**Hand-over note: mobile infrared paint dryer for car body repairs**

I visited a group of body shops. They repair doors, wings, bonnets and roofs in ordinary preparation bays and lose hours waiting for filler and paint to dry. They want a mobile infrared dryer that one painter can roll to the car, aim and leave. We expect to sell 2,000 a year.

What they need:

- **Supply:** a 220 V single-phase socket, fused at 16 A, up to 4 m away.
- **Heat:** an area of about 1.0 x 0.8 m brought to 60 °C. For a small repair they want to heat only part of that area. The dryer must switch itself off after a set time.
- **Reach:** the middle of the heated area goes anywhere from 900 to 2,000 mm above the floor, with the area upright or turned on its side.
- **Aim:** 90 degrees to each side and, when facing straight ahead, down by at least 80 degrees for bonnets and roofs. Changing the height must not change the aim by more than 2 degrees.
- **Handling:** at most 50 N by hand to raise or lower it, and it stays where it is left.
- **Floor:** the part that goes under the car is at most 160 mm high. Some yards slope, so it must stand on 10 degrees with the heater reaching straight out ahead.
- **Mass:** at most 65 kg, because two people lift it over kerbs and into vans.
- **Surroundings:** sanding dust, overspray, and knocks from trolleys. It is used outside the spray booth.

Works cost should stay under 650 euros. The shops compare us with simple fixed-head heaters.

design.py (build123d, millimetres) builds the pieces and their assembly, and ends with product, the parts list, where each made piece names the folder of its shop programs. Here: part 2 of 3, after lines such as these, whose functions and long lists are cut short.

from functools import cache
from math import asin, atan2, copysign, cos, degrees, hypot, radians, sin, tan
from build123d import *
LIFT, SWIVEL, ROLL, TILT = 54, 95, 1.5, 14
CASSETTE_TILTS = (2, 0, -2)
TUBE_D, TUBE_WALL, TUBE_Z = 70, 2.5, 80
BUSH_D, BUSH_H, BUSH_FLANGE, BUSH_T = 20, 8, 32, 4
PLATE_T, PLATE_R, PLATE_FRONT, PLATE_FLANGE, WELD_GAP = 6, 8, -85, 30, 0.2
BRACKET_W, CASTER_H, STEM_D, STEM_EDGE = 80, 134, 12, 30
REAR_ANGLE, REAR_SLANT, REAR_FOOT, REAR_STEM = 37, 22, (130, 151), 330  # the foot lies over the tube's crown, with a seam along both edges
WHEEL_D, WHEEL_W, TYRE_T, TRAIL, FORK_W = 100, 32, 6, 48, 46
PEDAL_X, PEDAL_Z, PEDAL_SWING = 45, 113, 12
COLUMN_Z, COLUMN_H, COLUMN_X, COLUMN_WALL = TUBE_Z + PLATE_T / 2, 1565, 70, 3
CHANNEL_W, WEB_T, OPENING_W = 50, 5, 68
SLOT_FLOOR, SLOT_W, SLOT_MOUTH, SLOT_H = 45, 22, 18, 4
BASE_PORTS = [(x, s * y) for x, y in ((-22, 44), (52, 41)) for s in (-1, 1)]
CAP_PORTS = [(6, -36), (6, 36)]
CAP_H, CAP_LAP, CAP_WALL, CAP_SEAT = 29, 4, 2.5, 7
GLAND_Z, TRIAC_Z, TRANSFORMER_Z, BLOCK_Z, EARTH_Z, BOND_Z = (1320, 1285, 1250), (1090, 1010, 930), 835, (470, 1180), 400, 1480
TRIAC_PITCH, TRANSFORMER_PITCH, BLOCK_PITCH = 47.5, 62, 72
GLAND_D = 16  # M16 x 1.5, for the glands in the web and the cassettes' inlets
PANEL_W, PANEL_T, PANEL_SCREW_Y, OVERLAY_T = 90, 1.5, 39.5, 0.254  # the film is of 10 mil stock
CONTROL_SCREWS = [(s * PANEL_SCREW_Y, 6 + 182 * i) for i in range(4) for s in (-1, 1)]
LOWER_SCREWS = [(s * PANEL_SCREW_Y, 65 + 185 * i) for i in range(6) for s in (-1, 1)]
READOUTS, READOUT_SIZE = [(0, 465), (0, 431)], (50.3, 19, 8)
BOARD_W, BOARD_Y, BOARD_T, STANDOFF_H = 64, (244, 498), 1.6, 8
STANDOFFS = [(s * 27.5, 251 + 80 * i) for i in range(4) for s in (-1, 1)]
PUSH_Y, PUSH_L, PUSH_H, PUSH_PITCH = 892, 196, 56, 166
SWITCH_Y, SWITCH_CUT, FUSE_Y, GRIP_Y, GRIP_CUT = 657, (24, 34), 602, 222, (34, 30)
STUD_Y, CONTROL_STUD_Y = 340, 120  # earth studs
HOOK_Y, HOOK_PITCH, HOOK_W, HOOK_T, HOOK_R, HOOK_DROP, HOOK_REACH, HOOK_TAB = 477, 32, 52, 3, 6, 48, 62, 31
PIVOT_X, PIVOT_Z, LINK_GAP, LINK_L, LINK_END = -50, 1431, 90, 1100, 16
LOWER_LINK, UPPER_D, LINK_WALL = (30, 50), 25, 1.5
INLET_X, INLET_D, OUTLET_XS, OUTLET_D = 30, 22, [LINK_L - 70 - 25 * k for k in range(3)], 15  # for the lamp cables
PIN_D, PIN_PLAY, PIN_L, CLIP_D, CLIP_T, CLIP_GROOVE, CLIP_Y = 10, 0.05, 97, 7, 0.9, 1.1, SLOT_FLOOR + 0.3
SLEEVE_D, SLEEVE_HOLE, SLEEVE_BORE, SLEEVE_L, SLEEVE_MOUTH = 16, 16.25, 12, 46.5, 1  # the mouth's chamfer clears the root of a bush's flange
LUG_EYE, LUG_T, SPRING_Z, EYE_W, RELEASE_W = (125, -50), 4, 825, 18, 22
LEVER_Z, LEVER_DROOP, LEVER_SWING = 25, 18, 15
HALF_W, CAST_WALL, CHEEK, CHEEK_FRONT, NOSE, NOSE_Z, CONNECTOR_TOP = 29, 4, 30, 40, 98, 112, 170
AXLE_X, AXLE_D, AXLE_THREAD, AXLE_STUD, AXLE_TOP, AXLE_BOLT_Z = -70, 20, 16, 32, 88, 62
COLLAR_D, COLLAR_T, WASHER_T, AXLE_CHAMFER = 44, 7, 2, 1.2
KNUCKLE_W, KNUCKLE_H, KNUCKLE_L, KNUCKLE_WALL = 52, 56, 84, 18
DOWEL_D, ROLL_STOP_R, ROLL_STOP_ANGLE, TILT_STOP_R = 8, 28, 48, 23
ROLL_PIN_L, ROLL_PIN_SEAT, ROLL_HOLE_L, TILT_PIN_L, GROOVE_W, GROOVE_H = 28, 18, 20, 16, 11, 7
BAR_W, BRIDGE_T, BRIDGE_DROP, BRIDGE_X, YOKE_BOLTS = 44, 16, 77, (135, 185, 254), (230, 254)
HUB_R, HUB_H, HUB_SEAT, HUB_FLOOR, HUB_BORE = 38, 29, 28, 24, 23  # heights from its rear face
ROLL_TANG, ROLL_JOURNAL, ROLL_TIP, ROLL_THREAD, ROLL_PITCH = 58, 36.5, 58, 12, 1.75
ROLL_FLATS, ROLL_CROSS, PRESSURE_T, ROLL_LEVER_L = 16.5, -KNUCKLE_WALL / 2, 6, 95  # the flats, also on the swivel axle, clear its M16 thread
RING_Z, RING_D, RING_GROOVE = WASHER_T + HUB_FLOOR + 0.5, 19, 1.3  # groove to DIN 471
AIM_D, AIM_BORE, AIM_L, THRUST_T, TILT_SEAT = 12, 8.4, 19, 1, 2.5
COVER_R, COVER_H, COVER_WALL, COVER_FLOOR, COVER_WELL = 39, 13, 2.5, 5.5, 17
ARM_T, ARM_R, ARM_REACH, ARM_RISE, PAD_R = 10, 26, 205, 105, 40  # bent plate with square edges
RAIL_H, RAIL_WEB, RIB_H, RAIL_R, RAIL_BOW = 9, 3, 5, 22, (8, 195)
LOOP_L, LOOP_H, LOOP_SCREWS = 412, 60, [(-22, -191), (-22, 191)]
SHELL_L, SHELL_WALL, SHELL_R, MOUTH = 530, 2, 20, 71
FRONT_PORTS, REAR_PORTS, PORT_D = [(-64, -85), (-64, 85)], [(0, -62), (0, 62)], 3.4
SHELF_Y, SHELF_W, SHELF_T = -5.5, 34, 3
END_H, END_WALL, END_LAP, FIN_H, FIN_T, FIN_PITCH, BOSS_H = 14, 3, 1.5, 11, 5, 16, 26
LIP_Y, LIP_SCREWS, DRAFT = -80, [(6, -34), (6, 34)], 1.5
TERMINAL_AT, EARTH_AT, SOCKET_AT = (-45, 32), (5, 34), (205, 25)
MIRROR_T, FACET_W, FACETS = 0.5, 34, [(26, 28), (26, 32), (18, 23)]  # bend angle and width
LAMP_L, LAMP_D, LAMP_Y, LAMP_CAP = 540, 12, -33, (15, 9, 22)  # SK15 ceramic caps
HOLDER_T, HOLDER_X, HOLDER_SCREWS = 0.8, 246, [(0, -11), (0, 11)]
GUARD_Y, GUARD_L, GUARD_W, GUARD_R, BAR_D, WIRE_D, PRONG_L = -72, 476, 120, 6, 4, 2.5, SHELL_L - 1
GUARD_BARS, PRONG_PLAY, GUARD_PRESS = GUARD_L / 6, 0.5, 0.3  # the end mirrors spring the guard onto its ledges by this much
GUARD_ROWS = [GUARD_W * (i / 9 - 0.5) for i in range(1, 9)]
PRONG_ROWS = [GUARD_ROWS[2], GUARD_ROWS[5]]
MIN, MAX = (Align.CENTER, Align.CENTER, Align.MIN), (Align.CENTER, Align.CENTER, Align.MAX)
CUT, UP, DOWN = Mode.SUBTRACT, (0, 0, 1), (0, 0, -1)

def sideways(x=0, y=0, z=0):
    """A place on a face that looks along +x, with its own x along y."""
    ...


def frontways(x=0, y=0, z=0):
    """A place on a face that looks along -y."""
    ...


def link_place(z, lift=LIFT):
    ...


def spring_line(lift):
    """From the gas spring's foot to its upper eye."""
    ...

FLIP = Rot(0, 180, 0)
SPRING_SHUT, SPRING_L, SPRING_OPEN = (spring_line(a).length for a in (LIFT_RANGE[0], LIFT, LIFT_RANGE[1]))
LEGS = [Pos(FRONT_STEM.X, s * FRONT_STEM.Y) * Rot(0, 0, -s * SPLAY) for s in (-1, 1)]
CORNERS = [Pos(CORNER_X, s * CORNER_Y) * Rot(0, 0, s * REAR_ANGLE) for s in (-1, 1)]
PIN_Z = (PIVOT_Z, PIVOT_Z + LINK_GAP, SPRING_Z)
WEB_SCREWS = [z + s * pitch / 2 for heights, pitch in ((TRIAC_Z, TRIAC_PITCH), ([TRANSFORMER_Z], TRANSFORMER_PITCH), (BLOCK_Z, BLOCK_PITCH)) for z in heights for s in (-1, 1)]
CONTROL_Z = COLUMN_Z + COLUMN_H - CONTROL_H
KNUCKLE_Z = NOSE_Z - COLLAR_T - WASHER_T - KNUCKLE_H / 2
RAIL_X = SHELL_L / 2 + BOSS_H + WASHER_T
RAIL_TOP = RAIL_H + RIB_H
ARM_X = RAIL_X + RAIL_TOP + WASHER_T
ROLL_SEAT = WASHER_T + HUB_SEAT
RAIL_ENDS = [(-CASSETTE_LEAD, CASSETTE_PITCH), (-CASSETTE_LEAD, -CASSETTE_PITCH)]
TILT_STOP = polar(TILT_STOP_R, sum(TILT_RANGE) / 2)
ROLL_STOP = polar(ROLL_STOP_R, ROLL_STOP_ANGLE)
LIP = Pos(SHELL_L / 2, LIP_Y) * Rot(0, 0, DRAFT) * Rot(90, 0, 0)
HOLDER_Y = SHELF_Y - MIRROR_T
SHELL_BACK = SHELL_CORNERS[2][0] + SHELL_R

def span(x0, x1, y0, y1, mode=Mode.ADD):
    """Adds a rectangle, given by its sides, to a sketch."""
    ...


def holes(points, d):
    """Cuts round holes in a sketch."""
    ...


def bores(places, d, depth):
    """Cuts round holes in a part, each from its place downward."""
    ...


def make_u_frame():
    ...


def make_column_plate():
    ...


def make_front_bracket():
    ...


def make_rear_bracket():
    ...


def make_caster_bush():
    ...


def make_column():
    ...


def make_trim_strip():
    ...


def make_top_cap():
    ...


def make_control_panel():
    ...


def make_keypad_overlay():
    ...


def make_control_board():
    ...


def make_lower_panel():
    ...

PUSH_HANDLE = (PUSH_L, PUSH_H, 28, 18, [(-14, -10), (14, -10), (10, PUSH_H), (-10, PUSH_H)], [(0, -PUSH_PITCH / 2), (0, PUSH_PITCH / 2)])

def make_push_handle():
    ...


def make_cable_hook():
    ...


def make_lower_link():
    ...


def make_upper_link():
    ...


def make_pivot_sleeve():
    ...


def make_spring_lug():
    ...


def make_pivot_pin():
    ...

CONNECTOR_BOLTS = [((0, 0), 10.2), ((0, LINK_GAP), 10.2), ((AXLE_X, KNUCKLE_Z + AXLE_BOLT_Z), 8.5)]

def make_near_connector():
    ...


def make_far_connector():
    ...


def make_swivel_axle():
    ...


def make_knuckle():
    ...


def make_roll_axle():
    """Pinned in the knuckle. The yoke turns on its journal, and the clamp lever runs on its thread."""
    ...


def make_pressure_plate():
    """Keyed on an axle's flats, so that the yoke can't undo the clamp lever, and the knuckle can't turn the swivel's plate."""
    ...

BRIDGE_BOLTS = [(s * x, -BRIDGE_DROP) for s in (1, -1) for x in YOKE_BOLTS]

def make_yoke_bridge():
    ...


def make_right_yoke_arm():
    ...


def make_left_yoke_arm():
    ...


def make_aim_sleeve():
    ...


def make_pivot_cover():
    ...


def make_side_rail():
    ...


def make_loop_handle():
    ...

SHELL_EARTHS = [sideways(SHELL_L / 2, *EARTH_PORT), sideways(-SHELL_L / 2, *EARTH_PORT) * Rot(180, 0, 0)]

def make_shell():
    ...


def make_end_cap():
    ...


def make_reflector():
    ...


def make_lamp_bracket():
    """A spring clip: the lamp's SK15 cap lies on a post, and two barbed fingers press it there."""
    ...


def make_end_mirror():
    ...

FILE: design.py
@cache
def make_guard_frame():
    x, y = GUARD_L / 2, GUARD_W / 2
    with BuildPart() as part:
        with BuildLine() as path:
            FilletPolyline((0.2, y), (x, y), (x, -y), (-x, -y), (-x, y), (-0.2, y), radius=GUARD_R)  # its ends are butt welded
        with BuildSketch(Plane(path.wire() @ 0, z_dir=path.wire() % 0)):
            Circle(BAR_D / 2)
        sweep(path=path.wire())
    return part.part


def rod(d, length):
    with BuildPart() as part:
        Cylinder(d / 2, length)
    return part.part


@cache
def make_guard_bar():
    return rod(BAR_D, 2 * MOUTH - 1)


@cache
def make_guard_wire():
    return rod(WIRE_D, GUARD_L + 2 * BAR_D)


@cache
def make_guard_prong():
    return rod(WIRE_D, PRONG_L)


# ---------------------------------------------------------------- bought parts

HEADS = {"cap": {8: (13, 8)}, "button": {5: (9.5, 2.75), 8: (14, 4.4)}, "shoulder": {8: (16, 7)},
         "pan": {2.9: (5.5, 2.4), 3: (5.6, 2.4), 4: (8, 3.1), 4.2: (8, 3.5), 5.5: (10.4, 4.5)}}


@cache
def screw(head, d, length):
    across, high = HEADS[head][d]
    with BuildPart() as part:
        Cylinder(across / 2, high, align=MIN)
        fillet(part.edges().sort_by(Axis.Z)[-1], high * (0.7 if head in ("button", "pan") else 0.1))
        Cylinder(d / 2, length, align=MAX)
        with BuildSketch(Plane.XY.offset(high)):
            if head == "pan":
                Rectangle(d, d / 4)
                Rectangle(d / 4, d)
            else:
                RegularPolygon(d * (0.42 if head == "cap" else 0.31), 6, major_radius=False)
        extrude(amount=-0.55 * high, mode=CUT)
    return part.part


@cache
def shoulder_screw(length):
    """ISO 7379, with a plain 10 mm shoulder of that length and 13 mm of M8."""
    with BuildPart() as part:
        add(screw("shoulder", 8, length + 13))
        Cylinder((PIN_D - PIN_PLAY) / 2, length, align=MAX)
    return part.part


@cache
def nut(d, flats, high, collar=0):
    with BuildPart() as part:
        with BuildSketch():
            RegularPolygon(flats / 2, 6, major_radius=False)
        extrude(amount=high)
        Cylinder(0.47 * flats, high + collar, align=MIN)
        Hole(d / 2)
    return part.part


@cache
def ring(bore, *steps):
    """Washers, spacers and bushes: each step is (diameter, from, to)."""
    with BuildPart() as part:
        with BuildSketch(Plane.XZ):
            for d, z0, z1 in steps:
                span(bore / 2, d / 2, z0, z1)
        revolve()
    return part.part


@cache
def e_clip():
    with BuildPart() as part:
        with BuildSketch():
            Circle(CLIP_D)
            holes([(0, 0)], CLIP_D)
            span(0, CLIP_D, -2.9, 2.9, CUT)
        extrude(amount=CLIP_T)
    return part.part


@cache
def circlip():
    with BuildPart() as part:
        with BuildSketch():
            Circle(RING_D / 2 + 2.6)
            holes([(0, 0)], RING_D)
            span(0, RING_D, -1.5, 1.5, CUT)
        extrude(amount=RING_GROOVE - 0.1)
    return part.part


@cache
def clamp_lever():
    with BuildPart() as part:
        Cylinder(11, 28, align=MIN)
        fillet(part.edges().sort_by(Axis.Z)[-1], 3)
        with Locations(Pos(0, 0, 19) * Rot(-75, 0, 0)):
            Cone(7.5, 6, ROLL_LEVER_L, align=MIN)
        fillet(part.edges().sort_by(Axis.Y)[-1], 4)
        bores([(0, 0, 20)], ROLL_THREAD, 20)
    return part.part


@cache
def cable_gland():
    with BuildPart() as part:
        add([nut(10, 19, 3.5), ring(10, (GLAND_D, -8, 0), (15.2, 0, 6), (21.2, 5.5, 25))])
        chamfer(part.faces().sort_by(Axis.Z)[-1].outer_wire().edges(), 3)
    return part.part


@cache
def lamp_plug():
    with BuildPart() as part:
        add(ring(0, (20, 4, 36), (15, 36, 46)))
        bores([(0, 0, 16)], 12, 12)
    return part.part


@cache
def ring_lug():
    with BuildPart() as part:
        with BuildSketch():
            Circle(4)
            span(0, 13, -2.5, 2.5)
            holes([(0, 0)], 4.3)
        extrude(amount=0.8)
    return part.part


@cache
def caster_fork():
    crown, axle = CASTER_H - 8.1, (TRAIL, WHEEL_D / 2)
    with BuildPart() as part:
        with BuildSketch(Plane.XZ):
            Polygon((-24, crown), (-24, crown - 14), (TRAIL - 9, axle[1] - 6), (TRAIL + 11, axle[1]), (TRAIL + 9, crown), align=None)
            with Locations(axle):
                Circle(11)
        extrude(amount=FORK_W / 2, both=True)
        with Locations((0, 0, crown)):
            Cylinder(31, 12, align=MAX)
        with Locations((20, 0, crown - 3)):
            Box(110, FORK_W - 6, CASTER_H, align=MAX, mode=CUT)
        bores([(0, 0, crown)], 16.2, 3)
        with Locations(frontways(axle[0], 0, axle[1])):
            Cylinder(5, FORK_W)
        with Locations(*[Pos(axle[0], 0, axle[1]) * Rot(s * 90, 0, 0) * Pos(0, 0, FORK_W / 2) for s in (-1, 1)]):
            Cylinder(7.5, 4, align=MIN)
    return part.part


@cache
def caster_tyre():
    with BuildPart() as part:
        Cylinder(WHEEL_D / 2, WHEEL_W)
        fillet(part.edges().filter_by(GeomType.CIRCLE), 5)
        Hole(WHEEL_D / 2 - TYRE_T)
    return part.part


@cache
def caster_wheel():
    with BuildPart() as part:
        Cylinder(WHEEL_D / 2 - TYRE_T, WHEEL_W)
        with BuildSketch(Plane.XY.offset(3), Plane.XY.offset(-3).reverse()):
            Circle(WHEEL_D / 2 - 9)
            Circle(11, mode=CUT)
            with PolarLocations(0, 5):
                Rectangle(WHEEL_D, 2.5, mode=CUT)
        extrude(amount=WHEEL_W, mode=CUT)
        Cylinder(10, FORK_W - 6.4)
        Hole(5.1)
    return part.part


@cache
def brake_pedal():
    with BuildPart() as part:
        with BuildSketch(Plane.XZ):
            Polygon((-5, -5), (-5, 7), (12, 9.8), (45, 9.8), (88, 14), (88, 11), (66, 5), (64, -4), (40, -4), (38, -16), (24, -12), (12, -5), align=None)
        extrude(amount=FORK_W / 2 - 3.1, both=True)
    return part.part


@cache
def spring_cylinder():
    """From the upper eye downward."""
    stroke = SPRING_OPEN - SPRING_SHUT
    with BuildPart() as part:
        with BuildSketch(Plane.XZ):
            Circle(10)
            span(-7, 7, -26, 0)
            holes([(0, 0)], PIN_D + 0.1)
        extrude(amount=EYE_W / 2, both=True)
        with Locations((0, 0, -26)):
            Cylinder(14, 380, align=MAX)
        bores([(0, 0, -40)], 24, stroke + 12)
        bores([(0, 0, -40)], 10.1, 380)
    return part.part


@cache
def spring_rod():
    """From the foot upward: release head, rod and piston."""
    with BuildPart() as part:
        with BuildSketch(Plane.XZ):
            Circle(11)
            span(-11, 11, 0, 48)
            holes([(0, 0)], PIN_D + 0.05)
        extrude(amount=RELEASE_W / 2, both=True)
        with Locations((0, 0, 48)):
            Cylinder(5, SPRING_SHUT - 88, align=MIN)
        with Locations((0, 0, SPRING_SHUT - 40)):
            Cylinder(11.9, 12, align=MAX)
        with Locations(*[Pos(0, 0, LEVER_Z) * Rot(0, a - 90 - LEVER_DROOP, 0) for a in (0, LEVER_SWING / 2, LEVER_SWING)]):
            Box(6, 6.2, 30, align=MIN, mode=CUT)
        with Locations(frontways(z=LEVER_Z)):
            Cylinder(5.1, 6.2, mode=CUT)
    return part.part


@cache
def release_lever():
    with BuildPart() as part:
        Cylinder(3, 85, align=MIN)
        Cylinder(5, 6, rotation=(90, 0, 0))
    return part.part


@cache
def lamp_tube():
    return rod(LAMP_D, LAMP_L - 2 * LAMP_CAP[2])


@cache
def lamp_cap():
    with BuildPart() as part:
        Box(*LAMP_CAP, align=MIN)
        fillet(part.edges().filter_by(Axis.Z), 1)
        Box(LAMP_CAP[0] + 4, LAMP_CAP[1] + 3, 7, align=MIN)
    return part.part


@cache
def block(*boxes, pitch=0):
    """An electric unit: each box is (width, length, from, to); pitch gives it two screw holes."""
    with BuildPart() as part:
        for w, length, z0, z1 in boxes:
            with Locations((0, 0, z0)):
                Box(w, length, z1 - z0, align=MIN)
        if pitch:
            bores([(0, s * pitch / 2, 3) for s in (-1, 1)], 4.5, 3)
    return part.part


def flanged(w, pitch, high):
    return block((w, pitch + 10, 0, 3), (w, pitch - 11, 0, high), pitch=pitch)


def snap_in(cut, depth, *front):
    """Stands on a panel's outer face, with a barb behind it."""
    w, length = cut
    return block((w - 0.2, length - 0.2, -depth, 0), (w / 2, length + 1, -PANEL_T - 2, -PANEL_T - 0.05), *front)


@cache
def mains_plug():
    with BuildPart() as part:
        add(block((32, 37, 0, 40), (20, 22, 0, 52), (12, 12, 0, 65)))
        with GridLocations(1, 19, 1, 2):  # CEE 7/7 pins
            Cylinder(2.4, 19, align=MAX)
    return part.part


@cache
def terminal():
    with BuildPart() as part:
        Box(16, 22, 13, align=MIN)
        bores([(0, 0, 13)], 6.5, 10.5)
        Hole(1.6)
    return part.part


if __name__ == "__main__":
    # Where the bodies stand
    HERE = Location()
    SIDES = [HERE, FLIP]
    CASTERS = [Pos(leg.position) * Rot(0, 0, 180) for leg in LEGS] + [Pos((corner * Pos(REAR_STEM, 0)).position) for corner in CORNERS]
    PEDALS = [caster * Pos(PEDAL_X, 0, PEDAL_Z) for caster in CASTERS[2:]]
    WHEELS = [caster * frontways(TRAIL, 0, WHEEL_D / 2) for caster in CASTERS]
    CAP = Pos(0, 0, COLUMN_Z + COLUMN_H - CAP_LAP)
    WEB = sideways(WEB_T / 2)
    CONTROL, LOWER = sideways(COLUMN_X, 0, CONTROL_Z), sideways(COLUMN_X, 0, COLUMN_Z)
    FACE = LOWER * Pos(0, 0, PANEL_T)
    BOARD = CONTROL * Pos(0, 0, PANEL_T - STANDOFF_H - BOARD_T)
    LINKS = [link_place(z) for z in PIN_Z[:2]]
    SLEEVES = [link * frontways(x) for link in LINKS for x in (0, LINK_L)]
    INLET, *OUTLETS = (LINKS[0] * Pos(x, 0, -LOWER_LINK[1] / 2) * FLIP for x in (INLET_X, *OUTLET_XS))
    LINK_STUD = LINKS[0] * Pos(0, 0, LOWER_LINK[1] / 2)

    EYE = LINKS[0] * frontways(LUG_EYE[0], 0, LUG_EYE[1])
    PINS = [frontways(PIVOT_X, 0, z) for z in PIN_Z]
    SPRING = Pos(PIVOT_X, 0, SPRING_Z) * Rot(0, degrees(atan2(spring_line(LIFT).X, spring_line(LIFT).Z)), 0)
    LEVER = SPRING * Pos(0, 0, LEVER_Z) * Rot(0, -90 - LEVER_DROOP, 0)
    WRIST = Pos(SLEEVES[1].position)
    CONNECTOR = WRIST * frontways()
    AXLE = WRIST * Pos(AXLE_X, 0, KNUCKLE_Z)
    KNUCKLE = AXLE * Rot(0, 0, SWIVEL - 90)
    NOSE_FACE = KNUCKLE * frontways(0, -KNUCKLE_L)
    BRIDGE = NOSE_FACE * Rot(0, 0, ROLL) * Pos(0, 0, 2 * WASHER_T)
    YOKE = BRIDGE * Rot(-90, 0, 0) * Pos(0, ARM_REACH, BRIDGE_DROP + ARM_RISE).inverse()
    ARMS = [YOKE * sideways(ARM_X), YOKE * FLIP * sideways(ARM_X)]
    HEAD = YOKE * Rot(TILT, 0, 0)
    RAILS = [HEAD * side * sideways(RAIL_X) for side in SIDES]
    CASSETTES = [HEAD * Pos(0, y, z) * Rot(a, 0, 0) for (y, z), a in zip((RAIL_ENDS[0], (0, 0), RAIL_ENDS[1]), CASSETTE_TILTS)]
    ENDS = [cassette * side for cassette in CASSETTES for side in SIDES]
    CAPS = [end * sideways(SHELL_L / 2) for end in ENDS]
    OUTER_CAPS = CAPS[:2] + CAPS[4:]
    HOLDERS = [end * frontways(HOLDER_X, HOLDER_Y) for end in ENDS]
    GUARDS = [cassette * frontways(0, GUARD_Y) for cassette in CASSETTES]
    LAMP_SOCKETS = [cassette * frontways(SOCKET_AT[0], SHELL_BACK, SOCKET_AT[1]) * FLIP for cassette in CASSETTES]
    LAYER = Pos(0, 0, 0.04 - (BAR_D + WIRE_D) / 2)
    WIRE = LAYER * Rot(0, 90, 0)
    PLUG = Pos(-40, 85, COLUMN_Z + 16) * Rot(0, 90, 0)
    BENEATH = Pos(0, 0, -PANEL_T) * FLIP
    STUDS = [FACE * Pos(0, STUD_Y), CONTROL * Pos(0, CONTROL_STUD_Y, PANEL_T)]
    CAP_LUGS = [cap * Pos(*EARTH_AT, 1) * FLIP * Rot(0, 0, 90) for cap in CAPS]
    SHELL_LUGS = [cassette * place * Rot(0, 0, 180) for cassette in CASSETTES for place in SHELL_EARTHS]

    LUGS_ON_SCREWS = CAP_LUGS + SHELL_LUGS + [WEB * Pos(0, EARTH_Z), WEB * Pos(0, BOND_Z, -WEB_T) * FLIP]
    LUGS_ON_STUDS = [stud * BENEATH for stud in STUDS] + [LINK_STUD]
    WRIST_BOLTS = [CONNECTOR * Pos(*p, HALF_W) for p, _ in CONNECTOR_BOLTS[:2]]
    EYE_BOLT = EYE * Pos(0, 0, LOWER_LINK[0] / 2 + LUG_T)
    WRIST_NUTS = [bolt * Pos(0, 0, -2 * HALF_W) * FLIP for bolt in WRIST_BOLTS]
    SWIVEL_SEAT = AXLE * FLIP * Pos(0, 0, KNUCKLE_H / 2 + WASHER_T + PRESSURE_T)
    PRESSURE = NOSE_FACE * Pos(0, 0, ROLL_SEAT + WASHER_T)
    CLAMP = PRESSURE * Pos(0, 0, PRESSURE_T)
    AIM_SEATS = [cap * Pos(0, 0, BOSS_H) for cap in OUTER_CAPS] + [rail * Pos(0, 0, RAIL_TOP - TILT_SEAT) for rail in RAILS]
    AIM_TOPS = [seat * Pos(0, 0, AIM_L) for seat in AIM_SEATS]
    AIM_FACES = [seat * Pos(0, 0, WASHER_T + RAIL_TOP) for seat in AIM_SEATS[:4]] + [arm * Pos(0, 0, ARM_T) for arm in ARMS]
    # Fitted heights of the disc springs, whose cones are drawn flat
    SWIVEL_SPRING_H, CLAMP_SPRING_H = 1.9, 1.5
    AIM_SPRING_H, TILT_SPRING_H = (AIM_L - WASHER_T - grip - THRUST_T for grip in (RAIL_TOP, TILT_SEAT + ARM_T))
    LOCK_NUT_8, LOCK_NUT_16 = nut(8, 13, 6.8, 2.4), nut(16, 24, 14.8, 4.8)
    THIN_NUT, SMALL_SCREW, SHORT_SCREW = nut(12, 18, 6), screw("pan", 2.9, 9.5), screw("pan", 2.9, 6.5)

    assembly = Compound(children=[
        Pos(0, 0, TUBE_Z) * make_u_frame(),  # U frame-1
        Pos(0, 0, COLUMN_Z - PLATE_T) * make_column_plate(),  # Column plate-1
        *[leg * Pos(0, 0, CASTER_H) * make_front_bracket() for leg in LEGS],  # Front bracket
        *[corner * Pos(0, 0, TUBE_Z + TUBE_D / 2) * make_rear_bracket() for corner in CORNERS],  # Rear bracket
        *[caster * Pos(0, 0, CASTER_H) * make_caster_bush() for caster in CASTERS],  # Caster bush
        *[caster * Pos(0, 0, CASTER_H) * ring(0, (STEM_D, -BUSH_T, BUSH_H), (56, -8, -BUSH_T), (16, -12, -8), (26, -14, -11.2)) for caster in CASTERS],  # Caster stem
        *[caster * caster_fork() for caster in CASTERS],  # Caster fork
        *[place * caster_wheel() for place in WHEELS],  # Caster wheel
        *[place * caster_tyre() for place in WHEELS],  # Caster tyre
        *[place * brake_pedal() for place in PEDALS],  # Brake pedal
        Pos(0, 0, COLUMN_Z) * make_column(),  # Column-1
        *[Pos(x, y, COLUMN_Z - PLATE_T) * FLIP * screw("cap", 8, 30) for x, y in BASE_PORTS],  # Column screw
        *[Pos(PIVOT_X, 0, COLUMN_Z) * Rot(0, 0, a) * Pos(0, SLOT_FLOOR) * make_trim_strip() for a in (180, 0)],  # Trim strip
        CAP * make_top_cap(),  # Top cap-1
        *[CAP * Pos(x, y, CAP_SEAT) * screw("pan", 4.2, 19) for x, y in CAP_PORTS],  # Top screw
        *[WEB * Pos(0, z) * flanged(45, TRIAC_PITCH, 24) for z in TRIAC_Z],  # Triac module
        WEB * Pos(0, TRANSFORMER_Z) * flanged(40, TRANSFORMER_PITCH, 38),  # Transformer-1
        *[WEB * Pos(0, z) * flanged(36, BLOCK_PITCH, 22) for z in BLOCK_Z],  # Terminal block
        *[WEB * Pos(0, z, 3) * screw("pan", 4, 8) for z in WEB_SCREWS],  # Web screw
        *[WEB * Pos(0, z) * cable_gland() for z in GLAND_Z],  # Cable gland
        *[place * ring(0, (GLAND_D, -12, 0), (22, 0, 3), (12, 0, 16)) for place in LAMP_SOCKETS],  # Lamp inlet
        *[place * lamp_plug() for place in LAMP_SOCKETS],  # Lamp plug
        *[place * Pos(0, 0, -SHELL_WALL) * FLIP * nut(GLAND_D, 24, 8) for place in LAMP_SOCKETS],  # Inlet nut
        CONTROL * make_control_panel(),  # Control panel-1
        CONTROL * Pos(0, 0, PANEL_T) * make_keypad_overlay(),  # Keypad overlay-1
        *[CONTROL * Pos(x, y, PANEL_T) * FLIP * ring(3, (4.2, 0, STANDOFF_H)) for x, y in STANDOFFS],  # Standoff
        BOARD * make_control_board(),  # Control board-1
        *[BOARD * Pos(x, y, BOARD_T) * block((*READOUT_SIZE[:2], 0, READOUT_SIZE[2])) for x, y in READOUTS],  # Readout
        BOARD * Pos(0, 380) * FLIP * block((3, 3, 0, 1)),  # Tip sensor-1
        *[BOARD * Pos(p) * FLIP * screw("pan", 3, 6) for p in STANDOFFS],  # Board screw
        LOWER * make_lower_panel(),  # Lower panel-1
        *[place * Pos(p) * SMALL_SCREW for place, points in ((CONTROL * Pos(0, 0, PANEL_T + OVERLAY_T), CONTROL_SCREWS), (FACE, LOWER_SCREWS)) for p in points],  # Panel screw
        FACE * Pos(0, PUSH_Y) * make_push_handle(),  # Push handle-1
        FACE * Pos(0, HOOK_Y) * Rot(0, 0, -90) * make_cable_hook(),  # Cable hook-1
        *[FACE * Pos(s * HOOK_PITCH / 2, HOOK_Y, HOOK_T) * screw("button", 5, 12) for s in (-1, 1)],  # Hook screw
        *[FACE * Pos(s * HOOK_PITCH / 2, HOOK_Y) * BENEATH * nut(5, 8, 4.7, 1.5) for s in (-1, 1)],  # Hook nut
        FACE * Pos(0, SWITCH_Y) * snap_in(SWITCH_CUT, 30, (30, 42, 0, 3), (26, 37, 0, 13)),  # Main switch-1
        FACE * Pos(0, SWITCH_Y + 8) * block((21, 15, 13, 17)),  # On button-1
        FACE * Pos(0, SWITCH_Y - 8) * block((21, 15, 13, 22)),  # Off button-1
        FACE * Pos(0, FUSE_Y) * ring(0, (10, -36, 0), (12, -10, 0), (17, 0, 3), (13, 0, 9)),  # Fuse holder-1
        FACE * Pos(0, FUSE_Y) * BENEATH * THIN_NUT,  # Fuse nut-1
        FACE * Pos(0, GRIP_Y) * snap_in(GRIP_CUT, 12, (44, 38, 0, 4), (24, 22, 0, 22)),  # Cord grip-1
        PLUG * mains_plug(),  # Mains plug-1
        *[place * FLIP * ring(0, (4, 0, 12)) for place in STUDS],  # Earth stud
        *[place * ring_lug() for place in LUGS_ON_SCREWS + LUGS_ON_STUDS],  # Earth lug
        *[place * Pos(0, 0, 0.8) * screw("pan", 4, 6) for place in LUGS_ON_SCREWS],  # Earth screw
        *[place * Pos(0, 0, 0.8) * nut(4, 7, 3.2) for place in LUGS_ON_STUDS],  # Earth nut
        LINKS[0] * make_lower_link(),  # Lower link-1
        LINK_STUD * ring(0, (4, 0, 10)),  # Weld stud-1
        INLET * ring(18, (INLET_D, -LINK_WALL, 0), (26, 0, 2), (24, -LINK_WALL - 1.5, -LINK_WALL)),  # Grommet-1
        *[place * ring(7, (OUTLET_D, -6, 0), (18, 0, 5), (OUTLET_D + 1, -LINK_WALL - 1.5, -LINK_WALL)) for place in OUTLETS],  # Cable bushing
        LINKS[1] * make_upper_link(),  # Upper link-1
        *[place * make_pivot_sleeve() for place in SLEEVES],  # Pivot sleeve
        *[place * side * Pos(0, 0, SLEEVE_L / 2) * ring(PIN_D + 0.03, (SLEEVE_BORE + 0.05, -11, 0), (18, 0, 1)) for place in SLEEVES for side in SIDES],  # Pivot bush
        *[EYE * side * Pos(0, 0, LOWER_LINK[0] / 2) * make_spring_lug() for side in SIDES],  # Spring lug
        *[place * make_pivot_pin() for place in PINS],  # Pivot pin
        *[place * side * Pos(0, 0, CLIP_Y + 0.1) * Rot(0, 0, -90) * e_clip() for place in PINS for side in SIDES],  # Pin clip
        SPRING * spring_rod(),  # Gas spring rod-1
        SPRING * Pos(0, 0, SPRING_L) * spring_cylinder(),  # Gas spring cylinder-1
        LEVER * release_lever(),  # Release lever-1
        LEVER * ring(0, (14, 85, 137)),  # Release grip-1
        *[PINS[2] * side * Pos(0, 0, RELEASE_W / 2 + 0.2) * ring(10.3, (16, 0, 13.5)) for side in SIDES],  # Foot spacer
        *[EYE * side * Pos(0, 0, EYE_W / 2 + 0.2) * ring(10.3, (16, 0, 5.5)) for side in SIDES],  # Eye spacer
        EYE_BOLT * Pos(0, 0, WASHER_T) * shoulder_screw(40),  # Eye bolt-1
        CONNECTOR * make_near_connector(),  # Near connector-1
        CONNECTOR * Rot(180, 0, 0) * make_far_connector(),  # Far connector-1
        *[place * Pos(0, 0, 2 * WASHER_T) * shoulder_screw(60) for place in WRIST_BOLTS],  # Wrist bolt
        *[place * ring(10.5, (20, 0, WASHER_T)) for place in WRIST_BOLTS + [EYE_BOLT] + [bolt * Pos(0, 0, WASHER_T) for bolt in WRIST_BOLTS]],  # Pivot washer
        *[place * ring(8.4, (16, 0, 1.6)) for place in WRIST_NUTS],  # Nut washer
        *[place * LOCK_NUT_8 for place in [seat * Pos(0, 0, 1.6) for seat in WRIST_NUTS] + [EYE * Pos(0, 0, -LOWER_LINK[0] / 2 - LUG_T) * FLIP]],  # Pivot nut
        AXLE * make_swivel_axle(),  # Swivel axle-1
        CONNECTOR * Pos(*CONNECTOR_BOLTS[2][0], HALF_W) * screw("cap", 8, 70),  # Axle bolt-1
        KNUCKLE * make_knuckle(),  # Knuckle-1
        *[AXLE * side * Pos(0, 0, KNUCKLE_H / 2) * ring(20.5, (COLLAR_D, 0, WASHER_T)) for side in SIDES],  # Swivel washer
        SWIVEL_SEAT * ring(16.3, (31.5, 0, SWIVEL_SPRING_H)),  # Disc spring-1
        SWIVEL_SEAT * Pos(0, 0, SWIVEL_SPRING_H) * LOCK_NUT_16,  # Large nut-1
        NOSE_FACE * make_roll_axle(),  # Roll axle-1
        NOSE_FACE * frontways(0, 0, ROLL_CROSS) * rod(DOWEL_D, KNUCKLE_H - 1),  # Axle pin-1
        *[NOSE_FACE * Pos(0, 0, z) * ring(20.5, (COLLAR_D, 0, WASHER_T)) for z in (0, ROLL_SEAT)],  # Roll washer
        BRIDGE * ring(AXLE_D + 0.03, (HUB_BORE + 0.05, 0, 20)),  # Roll bush-1
        NOSE_FACE * Pos(0, 0, RING_Z + 0.05) * circlip(),  # Roll clip-1
        *[place * make_pressure_plate() for place in (PRESSURE, SWIVEL_SEAT * FLIP)],  # Pressure plate
        CLAMP * ring(12.2, (25, 0, CLAMP_SPRING_H)),  # Clamp spring-1
        CLAMP * Pos(0, 0, CLAMP_SPRING_H) * ring(13, (24, 0, 2.5)),  # Lever washer-1
        CLAMP * Pos(0, 0, CLAMP_SPRING_H + 2.5) * clamp_lever(),  # Roll lever-1
        NOSE_FACE * Pos(*ROLL_STOP, -ROLL_PIN_SEAT) * ring(0, (DOWEL_D, 0, ROLL_PIN_L)),  # Roll stop-1
        *[arm * Pos(TILT_STOP[0], s * TILT_STOP[1], ARM_T) * ring(0, (DOWEL_D, -TILT_PIN_L, 0)) for arm, s in zip(ARMS, (1, -1))],  # Tilt stop
        BRIDGE * make_yoke_bridge(),  # Yoke bridge-1
        ARMS[0] * make_right_yoke_arm(),  # Right yoke arm-1
        ARMS[1] * make_left_yoke_arm(),  # Left yoke arm-1
        *[BRIDGE * Pos(*p, BRIDGE_T) * screw("button", 8, 40) for p in BRIDGE_BOLTS],  # Yoke screw
        *[place * LOCK_NUT_8 for place in [BRIDGE * Pos(*p, -ARM_T) * FLIP for p in BRIDGE_BOLTS] + [CONNECTOR * Pos(*CONNECTOR_BOLTS[2][0], -HALF_W) * FLIP]],  # Lock nut
        *[rail * make_side_rail() for rail in RAILS],  # Side rail
        *[rail * Pos(0, 0, RAIL_H) * make_loop_handle() for rail in RAILS],  # Loop handle
        *[place * screw("pan", 5.5, 22) for place in [rail * Pos(*p, RAIL_H - RAIL_WEB) * FLIP for rail in RAILS for p in LOOP_SCREWS] + [FACE * Pos(0, PUSH_Y) * Pos(p) * BENEATH for p in PUSH_HANDLE[-1]]],  # Handle screw
        *[seat * make_aim_sleeve() for seat in AIM_SEATS],  # Aim sleeve
        *[seat * ring(12.2, (24, 0, WASHER_T)) for seat in AIM_SEATS[:4]],  # Friction washer
        *[rail * Pos(0, 0, RAIL_TOP) * ring(12.2, (30, 0, WASHER_T)) for rail in RAILS],  # Tilt washer
        *[face * ring(12.1, (26, 0, THRUST_T)) for face in AIM_FACES],  # Thrust washer
        *[top * ring(12.2, (25, -AIM_SPRING_H, 0)) for top in AIM_TOPS[:4]],  # Spring washer
        *[top * ring(12.2, (25, -TILT_SPRING_H, 0)) for top in AIM_TOPS[4:]],  # Tilt spring
        *[top * ring(8.4, (24, 0, WASHER_T)) for top in AIM_TOPS],  # Top washer
        *[top * Pos(0, 0, WASHER_T) * screw("button", 8, 35) for top in AIM_TOPS[:4]],  # Cassette screw
        *[top * Pos(0, 0, WASHER_T - COVER_FLOOR) * make_pivot_cover() for top in AIM_TOPS[4:]],  # Pivot cover
        *[top * Pos(0, 0, WASHER_T + COVER_WALL) * screw("button", 8, 55) for top in AIM_TOPS[4:]],  # Tilt screw

        *[rail * Pos(*p, RAIL_H) * screw("pan", 4.2, 50) for rail in RAILS for p in REAR_PORTS],  # Rail screw
        *[cassette * make_shell() for cassette in CASSETTES],  # Shell
        *[cassette * frontways(0, SHELF_Y) * Rot(0, 0, 90) * make_reflector() for cassette in CASSETTES],  # Reflector
        *[cap * make_end_cap() for cap in CAPS],  # End cap
        *[cap * Pos(*p, END_H) * screw("pan", 4.2, 32) for caps, ports in ((CAPS, FRONT_PORTS), (OUTER_CAPS, REAR_PORTS)) for cap in caps for p in ports],  # Cap screw
        *[cassette * sideways(0, LAMP_Y) * lamp_tube() for cassette in CASSETTES],  # Lamp
        *[end * sideways(LAMP_L / 2 - LAMP_CAP[2], LAMP_Y) * lamp_cap() for end in ENDS],  # Ceramic cap
        *[place * make_lamp_bracket() for place in HOLDERS],  # Lamp bracket
        *[place * Pos(*p, HOLDER_T) * SHORT_SCREW for place in HOLDERS for p in HOLDER_SCREWS],  # Bracket screw
        *[cap * Pos(*TERMINAL_AT, 1) * FLIP * terminal() for cap in CAPS],  # Ceramic terminal
        *[cap * Pos(*TERMINAL_AT, -1.5) * FLIP * SMALL_SCREW for cap in CAPS],  # Terminal screw

        *[end * LIP * Rot(0, 0, 180) * make_end_mirror() for end in ENDS],  # End mirror
        *[end * LIP * Pos(*p, MIRROR_T) * SHORT_SCREW for end in ENDS for p in LIP_SCREWS],  # Mirror screw
        *[guard * LAYER * LAYER * make_guard_frame() for guard in GUARDS],  # Guard frame
        *[guard * Pos(s * GUARD_BARS, 0) * Rot(90, 0, 0) * make_guard_bar() for guard in GUARDS for s in (-1, 1)],  # Guard bar
        *[guard * Pos(0, y) * WIRE * make_guard_wire() for guard in GUARDS for y in GUARD_ROWS if y not in PRONG_ROWS],  # Guard wire
        *[guard * Pos(0, y) * WIRE * make_guard_prong() for guard in GUARDS for y in PRONG_ROWS],  # Guard prong
    ])

    BLUE, SILVER, GREY, BLACK = "#1b4599 paint", "#c3c5ca paint", "#a9abae paint", "#1a1a1c paint"
    MADE = {
        "mild steel S235": {"U frame": BLUE, "Column plate": BLUE, "Front bracket": BLUE, "Rear bracket": BLUE, "Caster bush": BLUE, "Lower panel": BLACK,
                            "Lower link": SILVER, "Upper link": SILVER, "Pivot sleeve": SILVER, "Spring lug": SILVER, "Pressure plate": "zinc steel"},
        "steel C45": {"Swivel axle": "zinc steel", "Roll axle": "zinc steel"}, "free-cutting steel 11SMnPb30": {"Aim sleeve": "zinc steel"}, "alloy steel 42CrMo4": {"Pivot pin": "zinc steel"},
        "steel DC01": {"Control panel": BLACK}, "structural steel S355": {"Cable hook": BLACK}, "aluminium A356": {"Yoke bridge": SILVER},
        "aluminium 6063-T6": {"Column": "#bfc1c9 paint", "Shell": BLUE, "Knuckle": "aluminium"},
        "aluminium 5052-H32": {"Right yoke arm": SILVER, "Left yoke arm": SILVER},
        "aluminium A380": {"Near connector": GREY, "Far connector": GREY, "Side rail": BLUE, "End cap": GREY, "Pivot cover": SILVER},
        "stainless steel 304": dict.fromkeys(("Reflector", "End mirror"), "chrome") | dict.fromkeys(("Guard frame", "Guard bar", "Guard wire", "Guard prong"), "stainless steel"),
        "stainless spring steel 301": {"Lamp bracket": "stainless steel"},
        "PA6-GF30": {"Push handle": "black plastic", "Loop handle": "#1b4599 plastic"},
        "ABS V0": {"Top cap": "#2a2a2c plastic"}, "PVC": {"Trim strip": "black plastic"}, "PET": {"Keypad overlay": "#47474d plastic"}, "FR4": {"Control board": "green"},
    }
    STANDARD = {
        "Column screw": "ISO4762 M8x30", "Top screw": "TAPPING 4.2x19", "Web screw": "ISO7045 M4x8", "Cable gland": "GLAND M16", "Inlet nut": "ISO4035 M16x1.5",
        "Standoff": "STANDOFF M3x8", "Board screw": "ISO7045 M3x6", "Hook screw": "ISO7380 M5x12", "Hook nut": "ISO7040 M5", "Fuse nut": "ISO4035 M12x1",
        "Earth stud": "STUD M4x12", "Earth nut": "ISO4032 M4", "Earth screw": "ISO7045 M4x6", "Pin clip": "DIN6799 7", "Pivot washer": "ISO7089 M10",
        "Pivot nut": "ISO7040 M8", "Axle bolt": "ISO4762 M8x70", "Nut washer": "ISO7089 M8", "Large nut": "ISO7040 M16",
        "Lever washer": "ISO7089 M12", "Lock nut": "ISO7040 M8", "Handle screw": "TAPPING 5.5x22",
        "Tilt screw": "ISO7380 M8x55", "Rail screw": "TAPPING 4.2x50", "Bracket screw": "TAPPING 2.9x6.5", "Terminal screw": "TAPPING 2.9x9.5",
    }
    BLACK_SCREWS = {"Panel screw": "TAPPING 2.9x9.5", "Cassette screw": "ISO7380 M8x35", "Cap screw": "TAPPING 4.2x32", "Mirror screw": "TAPPING 2.9x6.5"}
    CASTER, GAS_SPRING = "swivel caster 100 mm with rubber tyre and M12 stem, 80 kg, rear pair with brake", "locking gas spring 1200 N open and 1550 N shut, 200 mm stroke, with release head and lever"
    LAMP, SWITCH = "ruby halogen infrared lamp 220 V 1100 W, 540 mm, SK15 caps with push-on leads", "two-pole on-off switch 250 V 20 A, splash-proof"
    UNITS = {  # what it is, finish, material, grams
        "Caster stem": (CASTER, "zinc steel", "steel", 120), "Caster fork": (CASTER, "zinc steel", "steel", 260), "Caster wheel": (CASTER, "black plastic", "PA6", 90),
        "Caster tyre": (CASTER, "black rubber", "rubber", 60), "Brake pedal": (CASTER, "zinc steel", "steel", 80), "Gas spring rod": (GAS_SPRING, "chrome", "steel", 350), "Gas spring cylinder": (GAS_SPRING, BLACK, "steel", 550),
        "Release lever": (GAS_SPRING, "zinc steel", "steel", 25), "Release grip": (GAS_SPRING, "black plastic", "PVC", 10),
        "Lamp": (LAMP, "#d4102a paint", "glass", 45),
        "Ceramic cap": (LAMP, "white", "ceramic", 8), "Ceramic terminal": ("porcelain terminal block with push-on tabs, 2 ways, 250 V 16 A", "white", "ceramic", 12),
        "Main switch": (SWITCH, "black plastic", "PA6", 40), "On button": (SWITCH, "#35c98a plastic", "PA6", 2), "Off button": (SWITCH, "#d8242c plastic", "PA6", 2),
        "Triac module": ("random-fire solid-state relay for phase control, insulated triac with optocoupler, 250 V 25 A, input 3 to 32 V", "black plastic", "PBT", 100),
        "Transformer": ("safety transformer 220 V to 9 V, 6 VA, with thermal fuse", "black plastic", "steel", 220),
        "Terminal block": ("distribution terminal block, 3 poles of 6 linked clamps for 4 mm2, 250 V 32 A", "black plastic", "PA6", 70), "Fuse holder": ("panel fuse holder for 30 A with time-lag ceramic fuse 6.3 x 32, 250 V 20 A", "black plastic", "bakelite", 12),
        "Cord grip": ("snap-in cord grip and strain relief for 10 mm cord", "black plastic", "PA6", 15), "Mains plug": ("earthed mains plug 250 V 16 A", "black plastic", "PVC", 60),
        "Readout": ("LED display, 4 digits, 14 mm, red, common cathode", "#e01818 plastic", "PC", 8), "Tip sensor": ("acceleration sensor, 3 axes, 3 x 3 x 1", "black plastic", "FR4", 0.1), "Earth lug": ("tinned serrated locking ring terminal M4", "tin", "brass", 0.6),
        "Pivot bush": ("flanged PTFE-lined bush 10 x 12 x 12", "bronze", "bronze", 4), "Foot spacer": ("nylon spacer 10.3 x 16 x 13.5", "black plastic", "PA6", 2),
        "Eye spacer": ("nylon spacer 10.3 x 16 x 5.5", "black plastic", "PA6", 1), "Friction washer": ("fibre friction washer 12.2 x 24 x 2", "dark grey", "fibre", 1),
        "Grommet": ("rubber grommet 18 x 22 x 1.5", "black rubber", "rubber", 2), "Swivel washer": ("fibre friction washer 20.5 x 44 x 2", "dark grey", "fibre", 3),
        "Roll washer": ("fibre friction washer 20.5 x 44 x 2", "dark grey", "fibre", 3), "Weld stud": ("weld stud ISO 13918 M4 x 10", "copper", "steel", 1),
        "Spring washer": ("two disc springs DIN 2093 C 25 in series, 3.2 free, 0.58 kN at 2.0", "blackened steel", "spring steel", 4),
        "Tilt spring": ("two nested pairs of disc springs DIN 2093 C 25 in series, 4.6 free, 1.12 kN at 3.5", "blackened steel", "spring steel", 8),
        "Disc spring": ("two nested disc springs DIN 2093 C 31.5, 2.65 free, 1.36 kN at 1.9", "blackened steel", "spring steel", 8),
        "Clamp spring": ("disc spring DIN 2093 A 25, 2.05 free, 3.8 kN when flat", "blackened steel", "spring steel", 4),
        "Tilt washer": ("fibre friction washer 12.2 x 30 x 2", "dark grey", "fibre", 2), "Thrust washer": ("hardened thrust washer AS 1226, 12 x 26 x 1", "steel", "hardened steel", 3),
        "Top washer": ("large washer ISO 7093 M8, 300 HV", "zinc steel", "steel", 6),
        "Roll lever": ("adjustable clamp lever M12, 95 mm, with steel insert", BLACK, "zinc", 130), "Roll bush": ("PTFE-lined bush 20 x 23 x 20", "bronze", "bronze", 15),
        "Roll clip": ("retaining clip DIN 471 20 x 1.2", "blackened steel", "spring steel", 1.3), "Axle pin": ("spring pin ISO 8752 8 x 55", "blackened steel", "spring steel", 13),
        "Lamp inlet": ("metal panel inlet M12 with M16 mounting thread, 2 poles and earth, 250 V 12 A, for 200 C", "nickel", "brass", 25),
        "Lamp plug": ("screw-locked metal plug M12 with cord grip, 2 poles and earth, 250 V 12 A, for 200 C", "nickel", "brass", 40),
        "Cable bushing": ("snap-in strain relief bushing for 7 mm cable", "black plastic", "PA6", 2),
        "Eye bolt": ("shoulder screw ISO 7379 10 x 40", "zinc steel", "steel", 38), "Wrist bolt": ("shoulder screw ISO 7379 10 x 60", "zinc steel", "steel", 50),
        "Roll stop": ("hardened dowel pin ISO 8734 8 x 28", "steel", "hardened steel", 11), "Tilt stop": ("grooved pin ISO 8740 8 x 16", "steel", "steel", 6),
    }
    pieces = {name: {"folder": name.lower().replace(" ", "_"), "material": material, "finish": finish} for material, names in MADE.items() for name, finish in names.items()}
    pieces |= {name: {"bought": size} for name, size in STANDARD.items()}
    pieces |= {name: {"bought": size, "finish": "blackened steel"} for name, size in BLACK_SCREWS.items()}
    pieces |= {name: dict(zip(("bought", "finish", "material", "grams"), unit)) for name, unit in UNITS.items()}
    pieces["Yoke screw"] = {"bought": "ISO7380 M8x40", "finish": "zinc steel"}
    for name in ("Keypad overlay", "Lamp bracket", "Guard prong"):
        pieces[name]["flexible"] = True
    THREADS = [("Caster stem", True, STEM_D, 1.75, -BUSH_T, BUSH_H), ("Fuse holder", True, 12, 1, 0, -10), ("Weld stud", True, 4, 0.7, 0, 10), ("Eye bolt", True, 8, 1.25, -40, -53),
               ("Wrist bolt", True, 8, 1.25, -60, -73), ("Roll lever", False, ROLL_THREAD, ROLL_PITCH, 0, 20), ("Lamp inlet", True, GLAND_D, 1.5, 0, -12), ("Lamp inlet", True, 12, 1, 3, 16),
               ("Lamp plug", False, 12, 1, 4, 16)]
    for name, male, d, pitch, z0, z1 in THREADS:
        pieces[name].setdefault("threads", []).append({"male": male, "d": d, "pitch": pitch, "from": [0, 0, z0], "to": [0, 0, z1]})

    def one(name, *numbers):
        return [f"{name}-{i}" for i in numbers or (1,)]

    def lot(name, count, index=0):
        """The copies of the index-th lot of count."""
        return one(name, *range(index * count + 1, (index + 1) * count + 1))

    def spot(place, *point):
        return list((place * Pos(*point or (0, 0, 0))).position)

    def way(place, direction=UP):
        return list(Vector(spot(place, *direction)) - place.position)

    def put(copies, place=HERE, travel=60, direction=UP):
        return {"put": copies, "from": way(place, direction), "travel": travel}

    def slip(copies, place, lift, reach=80):
        """From the side, and down over the last stretch."""
        return {"put": copies, "path": [way(place, (0, 0, lift)), way(place, (reach, 0, 0))]}

    def group(name, steps, *how):
        return [{"group": name, "steps": steps}, put(["@" + name], *how)]

    def members(steps):
        return [copy for step in steps for copy in (members(step["steps"]) if "steps" in step else step["put"]) if copy[0] != "@"]

    RIGHT, LEFT, BACK, FRONT = (1, 0, 0), (-1, 0, 0), (0, 1, 0), (0, -1, 0)

    def cassette_steps(k):
        place, caps = CASSETTES[k], list(enumerate(CAPS))[2 * k:2 * k + 2]
        guard = [put(one("Guard frame", k + 1)), put(lot("Guard wire", 6, k) + lot("Guard prong", 2, k), GUARDS[k], 20), put(lot("Guard bar", 2, k), GUARDS[k], 20),
                 *[put(one("End mirror", i + 1), cap, 80) for i, cap in caps]]
        steps = [put(one("Shell", k + 1)), put(one("Lamp inlet", k + 1), LAMP_SOCKETS[k]), slip(one("Inlet nut", k + 1), LAMP_SOCKETS[k] * FLIP, 11),
                 put(one("Reflector", k + 1), place, 560, LEFT), put(lot("Lamp bracket", 2, k), place, 100, FRONT), put(lot("Bracket screw", 4, k), place, 100, FRONT)]
        for i, cap in caps:
            inner = [one("Ceramic terminal", i + 1), one("Terminal screw", i + 1), one("Earth lug", i + 1), one("Earth screw", i + 1)]
            rear = lot("Cap screw", 2, 6 + i - k) if k != 1 else []
            steps += [put(one(name, i + 7), cap, 20) for name in ("Earth lug", "Earth screw")]
            steps += [*group(f"end cap {i + 1}", [put(one("End cap", i + 1)), *[put(copies, cap, 30, DOWN) for copies in inner]], cap), put(lot("Cap screw", 2, i) + rear, cap)]
        steps.append(put(one("Lamp", k + 1) + lot("Ceramic cap", 2, k), place, 100, FRONT))
        return steps + group(f"guard {k + 1}", guard, place, 100, FRONT) + [put(lot("Mirror screw", 2, i), ENDS[i] * LIP, 20) for i, _ in caps]

    def link_steps(k, name):
        return [put(one(name)), put(lot("Pivot sleeve", 2, k), SLEEVES[0]), *[put(one("Spring lug", i + 1), EYE * side) for i, side in enumerate(SIDES) if k == 0],
                *[put(one("Pivot bush", 4 * k + i + 1, 4 * k + i + 3), SLEEVES[0] * side, 20) for i, side in enumerate(SIDES)]]

    def pin_steps(k):
        return [put(one("Pivot pin", k + 1), PINS[k], 120), *[{"put": one("Pin clip", 2 * k + i + 1), "path": [[0, 0, 14], [0, y, 0]]} for i, y in enumerate((-20, 20))]]

    weldment = [put(one("U frame")), put(one("Column plate"), HERE, 120), *[put(one("Front bracket", i + 1), leg, 80, LEFT) for i, leg in enumerate(LEGS)], put(lot("Rear bracket", 2)),
                put(lot("Caster bush", 4), HERE, 20, DOWN)]
    control = [put(one("Control panel")), put(lot("Standoff", len(STANDOFFS)) + one("Earth stud", 2), CONTROL, 20), put(one("Keypad overlay"), CONTROL, 20),
               put(one("Earth lug", 16), CONTROL, 20, DOWN), put(one("Earth nut", 2), CONTROL, 20, DOWN),
               *group("board", [put(one("Control board")), put(lot("Readout", 2), CONTROL, 20), put(one("Tip sensor"), CONTROL, 20, DOWN)], CONTROL, 30, DOWN), put(lot("Board screw", len(STANDOFFS)), CONTROL, 20, DOWN)]
    lower = [put(one("Lower panel")), put(one("Earth stud"), FACE), put(one("Push handle") + one("Cable hook") + one("Fuse holder") + one("Cord grip"), FACE),
             put(one("Main switch") + one("On button") + one("Off button"), FACE), put(lot("Hook screw", 2), FACE, 20),
             put(one("Handle screw", 5, 6) + lot("Hook nut", 2) + one("Fuse nut") + one("Earth lug", 15), FACE, 60, DOWN), put(one("Earth nut"), FACE, 20, DOWN)]
    column = [put(one("Column")), put(lot("Triac module", 3) + one("Transformer") + lot("Terminal block", 2) + lot("Cable gland", 3) + one("Earth lug", 13), WEB, 100),
              put(lot("Web screw", len(WEB_SCREWS)) + one("Earth screw", 13), WEB, 100), put(one("Earth lug", 14), WEB, 100, DOWN), put(one("Earth screw", 14), WEB, 100, DOWN)]
    panels = [{"group": "lower panel", "steps": lower}, slip(["@lower panel"], HERE, 45), *group("control panel", control, CONTROL), put(lot("Panel screw", len(CONTROL_SCREWS + LOWER_SCREWS)), FACE, 20)]
    lower_link = link_steps(0, "Lower link") + [put(copies, LINK_STUD, 20) for copies in (one("Weld stud"), one("Earth lug", 17), one("Earth nut", 3))] + [put(one("Grommet") + lot("Cable bushing", 3), INLET, 20)]
    upper_link = link_steps(1, "Upper link")
    gas_spring = one("Gas spring rod") + one("Release lever") + one("Release grip") + one("Gas spring cylinder")
    connector = [put(one("Far connector"), CONNECTOR, 60, DOWN), put(one("Swivel axle"), CONNECTOR, 80), put(one("Near connector"), CONNECTOR), put(lot("Pivot washer", 2), CONNECTOR),
                 put(one("Pivot washer", 4, 5), CONNECTOR), put(lot("Wrist bolt", 2) + one("Axle bolt"), CONNECTOR, 90), put(lot("Nut washer", 2), CONNECTOR, 30, DOWN),
                 put(lot("Pivot nut", 2) + one("Lock nut", 5), CONNECTOR, 30, DOWN)]
    swivel = [put(copies, HERE, 120, DOWN) for copies in (one("Swivel washer"), one("Knuckle"), one("Swivel washer", 2), one("Pressure plate", 2), one("Disc spring"), one("Large nut"))]
    roll = [put(one("Roll axle") + one("Roll stop"), NOSE_FACE, 80), put(one("Axle pin"), HERE, 80, DOWN), put(one("Roll washer"), NOSE_FACE, 80),
            *group("bridge", [put(one("Yoke bridge")), put(one("Roll bush"), BRIDGE, 40)], NOSE_FACE, 80),
            *[put(copies, NOSE_FACE) for copies in (one("Roll clip"), one("Roll washer", 2), one("Pressure plate"), one("Clamp spring"), one("Lever washer"), one("Roll lever"))]]
    cassettes = [cassette_steps(k) for k in range(3)]
    rails = [[put(one("Side rail", i + 1)), put(one("Loop handle", i + 1), rail, 80), put(lot("Handle screw", 2, i), rail, 40, DOWN)] for i, rail in enumerate(RAILS)]
    head = [step for k in (1, 0, 2) for step in group(f"cassette {k + 1}", cassettes[k], HEAD, 200, FRONT)]
    for i, rail in enumerate(RAILS):
        head += [put(one("Friction washer", i + 1, i + 3), rail), *group(f"rail {i + 1}", rails[i], rail), put(lot("Rail screw", 2, i), rail),
                 *[put(one(name, i + 1, i + 3), rail) for name in ("Aim sleeve", "Thrust washer", "Spring washer", "Top washer", "Cassette screw")]]
    for i, name in enumerate(("Right yoke arm", "Left yoke arm")):
        head += [slip(one("Tilt washer", i + 1), ARMS[i], 5), {"group": name.lower(), "steps": [put(one(name)), put(one("Tilt stop", i + 1), ARMS[i], 30)]},
                 slip(["@" + name.lower()], ARMS[i], 8, 120), put(one("Aim sleeve", i + 5), ARMS[i]),
                 *[slip(copies, ARMS[i], 6) for copies in (one("Thrust washer", i + 5), one("Tilt spring", i + 1), one("Top washer", i + 5), one("Pivot cover", i + 1))],
                 put(one("Tilt screw", i + 1), ARMS[i], 80)]
    order = [
        *group("base", weldment),
        *[put(one("Caster stem", i) + one("Caster fork", i) + one("Caster wheel", i) + one("Caster tyre", i) + one("Brake pedal", i - 2) * (i > 2), HERE, 30, DOWN) for i in range(1, 5)],
        *group("column", column), put(lot("Column screw", 4), HERE, 60, DOWN),
        *group("lower link", lower_link, HERE, 100, LEFT), *pin_steps(0), *group("upper link", upper_link, HERE, 300), *pin_steps(1),
        put(gas_spring, HERE, 150, (-0.8, 0, -0.6)), put(lot("Foot spacer", 2) + lot("Eye spacer", 2), HERE, 60, LEFT), *pin_steps(2),
        put(one("Pivot washer", 3), EYE), put(one("Eye bolt"), EYE, 70), put(one("Pivot nut", 3), EYE, 30, DOWN),
        *panels, put(lot("Trim strip", 2), HERE, COLUMN_H + 10), put(one("Top cap")), put(lot("Top screw", 2)),
        *connector, *swivel, *roll, *group("head", head, YOKE, 500, DOWN), put(lot("Yoke screw", 4), BRIDGE), put(lot("Lock nut", 4), BRIDGE, 20, DOWN),
        *[put(one("Lamp plug", k + 1), place, 20) for k, place in enumerate(LAMP_SOCKETS)], put(one("Mains plug")),
    ]

    def pivot_copies(k, names=("Aim sleeve", "Thrust washer", "Top washer")):
        return [copy for name in names for copy in lot(name, 2, k)]

    bodies = {
        "frame": one("U frame"), "lower link": members(lower_link) + one("Eye bolt") + one("Pivot washer", 3) + one("Pivot nut", 3) + lot("Eye spacer", 2), "upper link": members(upper_link),
        "spring rod": one("Gas spring rod"), "spring cylinder": one("Gas spring cylinder"), "release lever": one("Release lever") + one("Release grip"),
        "connector": members(connector) + lot("Swivel washer", 2) + one("Pressure plate", 2) + one("Disc spring") + one("Large nut"),
        "knuckle": one("Knuckle") + [copy for copy in members(roll) if copy not in ("Yoke bridge-1", "Roll bush-1", "Roll lever-1")], "roll lever": one("Roll lever"),
        "yoke": one("Yoke bridge") + one("Roll bush") + one("Right yoke arm") + one("Left yoke arm") + lot("Tilt stop", 2) + lot("Yoke screw", 4) + lot("Lock nut", 4),
        "head": members(cassettes[1] + rails[0] + rails[1]) + one("Lamp plug", 2) + lot("Rail screw", 4) + pivot_copies(2) + pivot_copies(0, ("Tilt washer", "Tilt spring", "Pivot cover", "Tilt screw")),
        **{name: members(cassettes[2 * k]) + one("Lamp plug", 2 * k + 1) + pivot_copies(k) + pivot_copies(k, ("Friction washer", "Spring washer", "Cassette screw"))
           for k, name in enumerate(("top cassette", "bottom cassette"))},
        **{f"fork {i}": one("Caster fork", i) for i in range(1, 5)}, **{f"wheel {i}": one("Caster wheel", i) + one("Caster tyre", i) for i in range(1, 5)},
        **{f"pedal {i}": one("Brake pedal", i) for i in (1, 2)},
    }

    def joined(how, a, copies):
        return [[copy, a, how] for copy in copies]

    BRACKETS = lot("Front bracket", 2) + lot("Rear bracket", 2)
    LOCKED = [*zip(lot("Caster stem", 4), lot("Caster bush", 4)), *zip(lot("Column screw", 4), 4 * one("Column")), ("Large nut-1", "Swivel axle-1")]
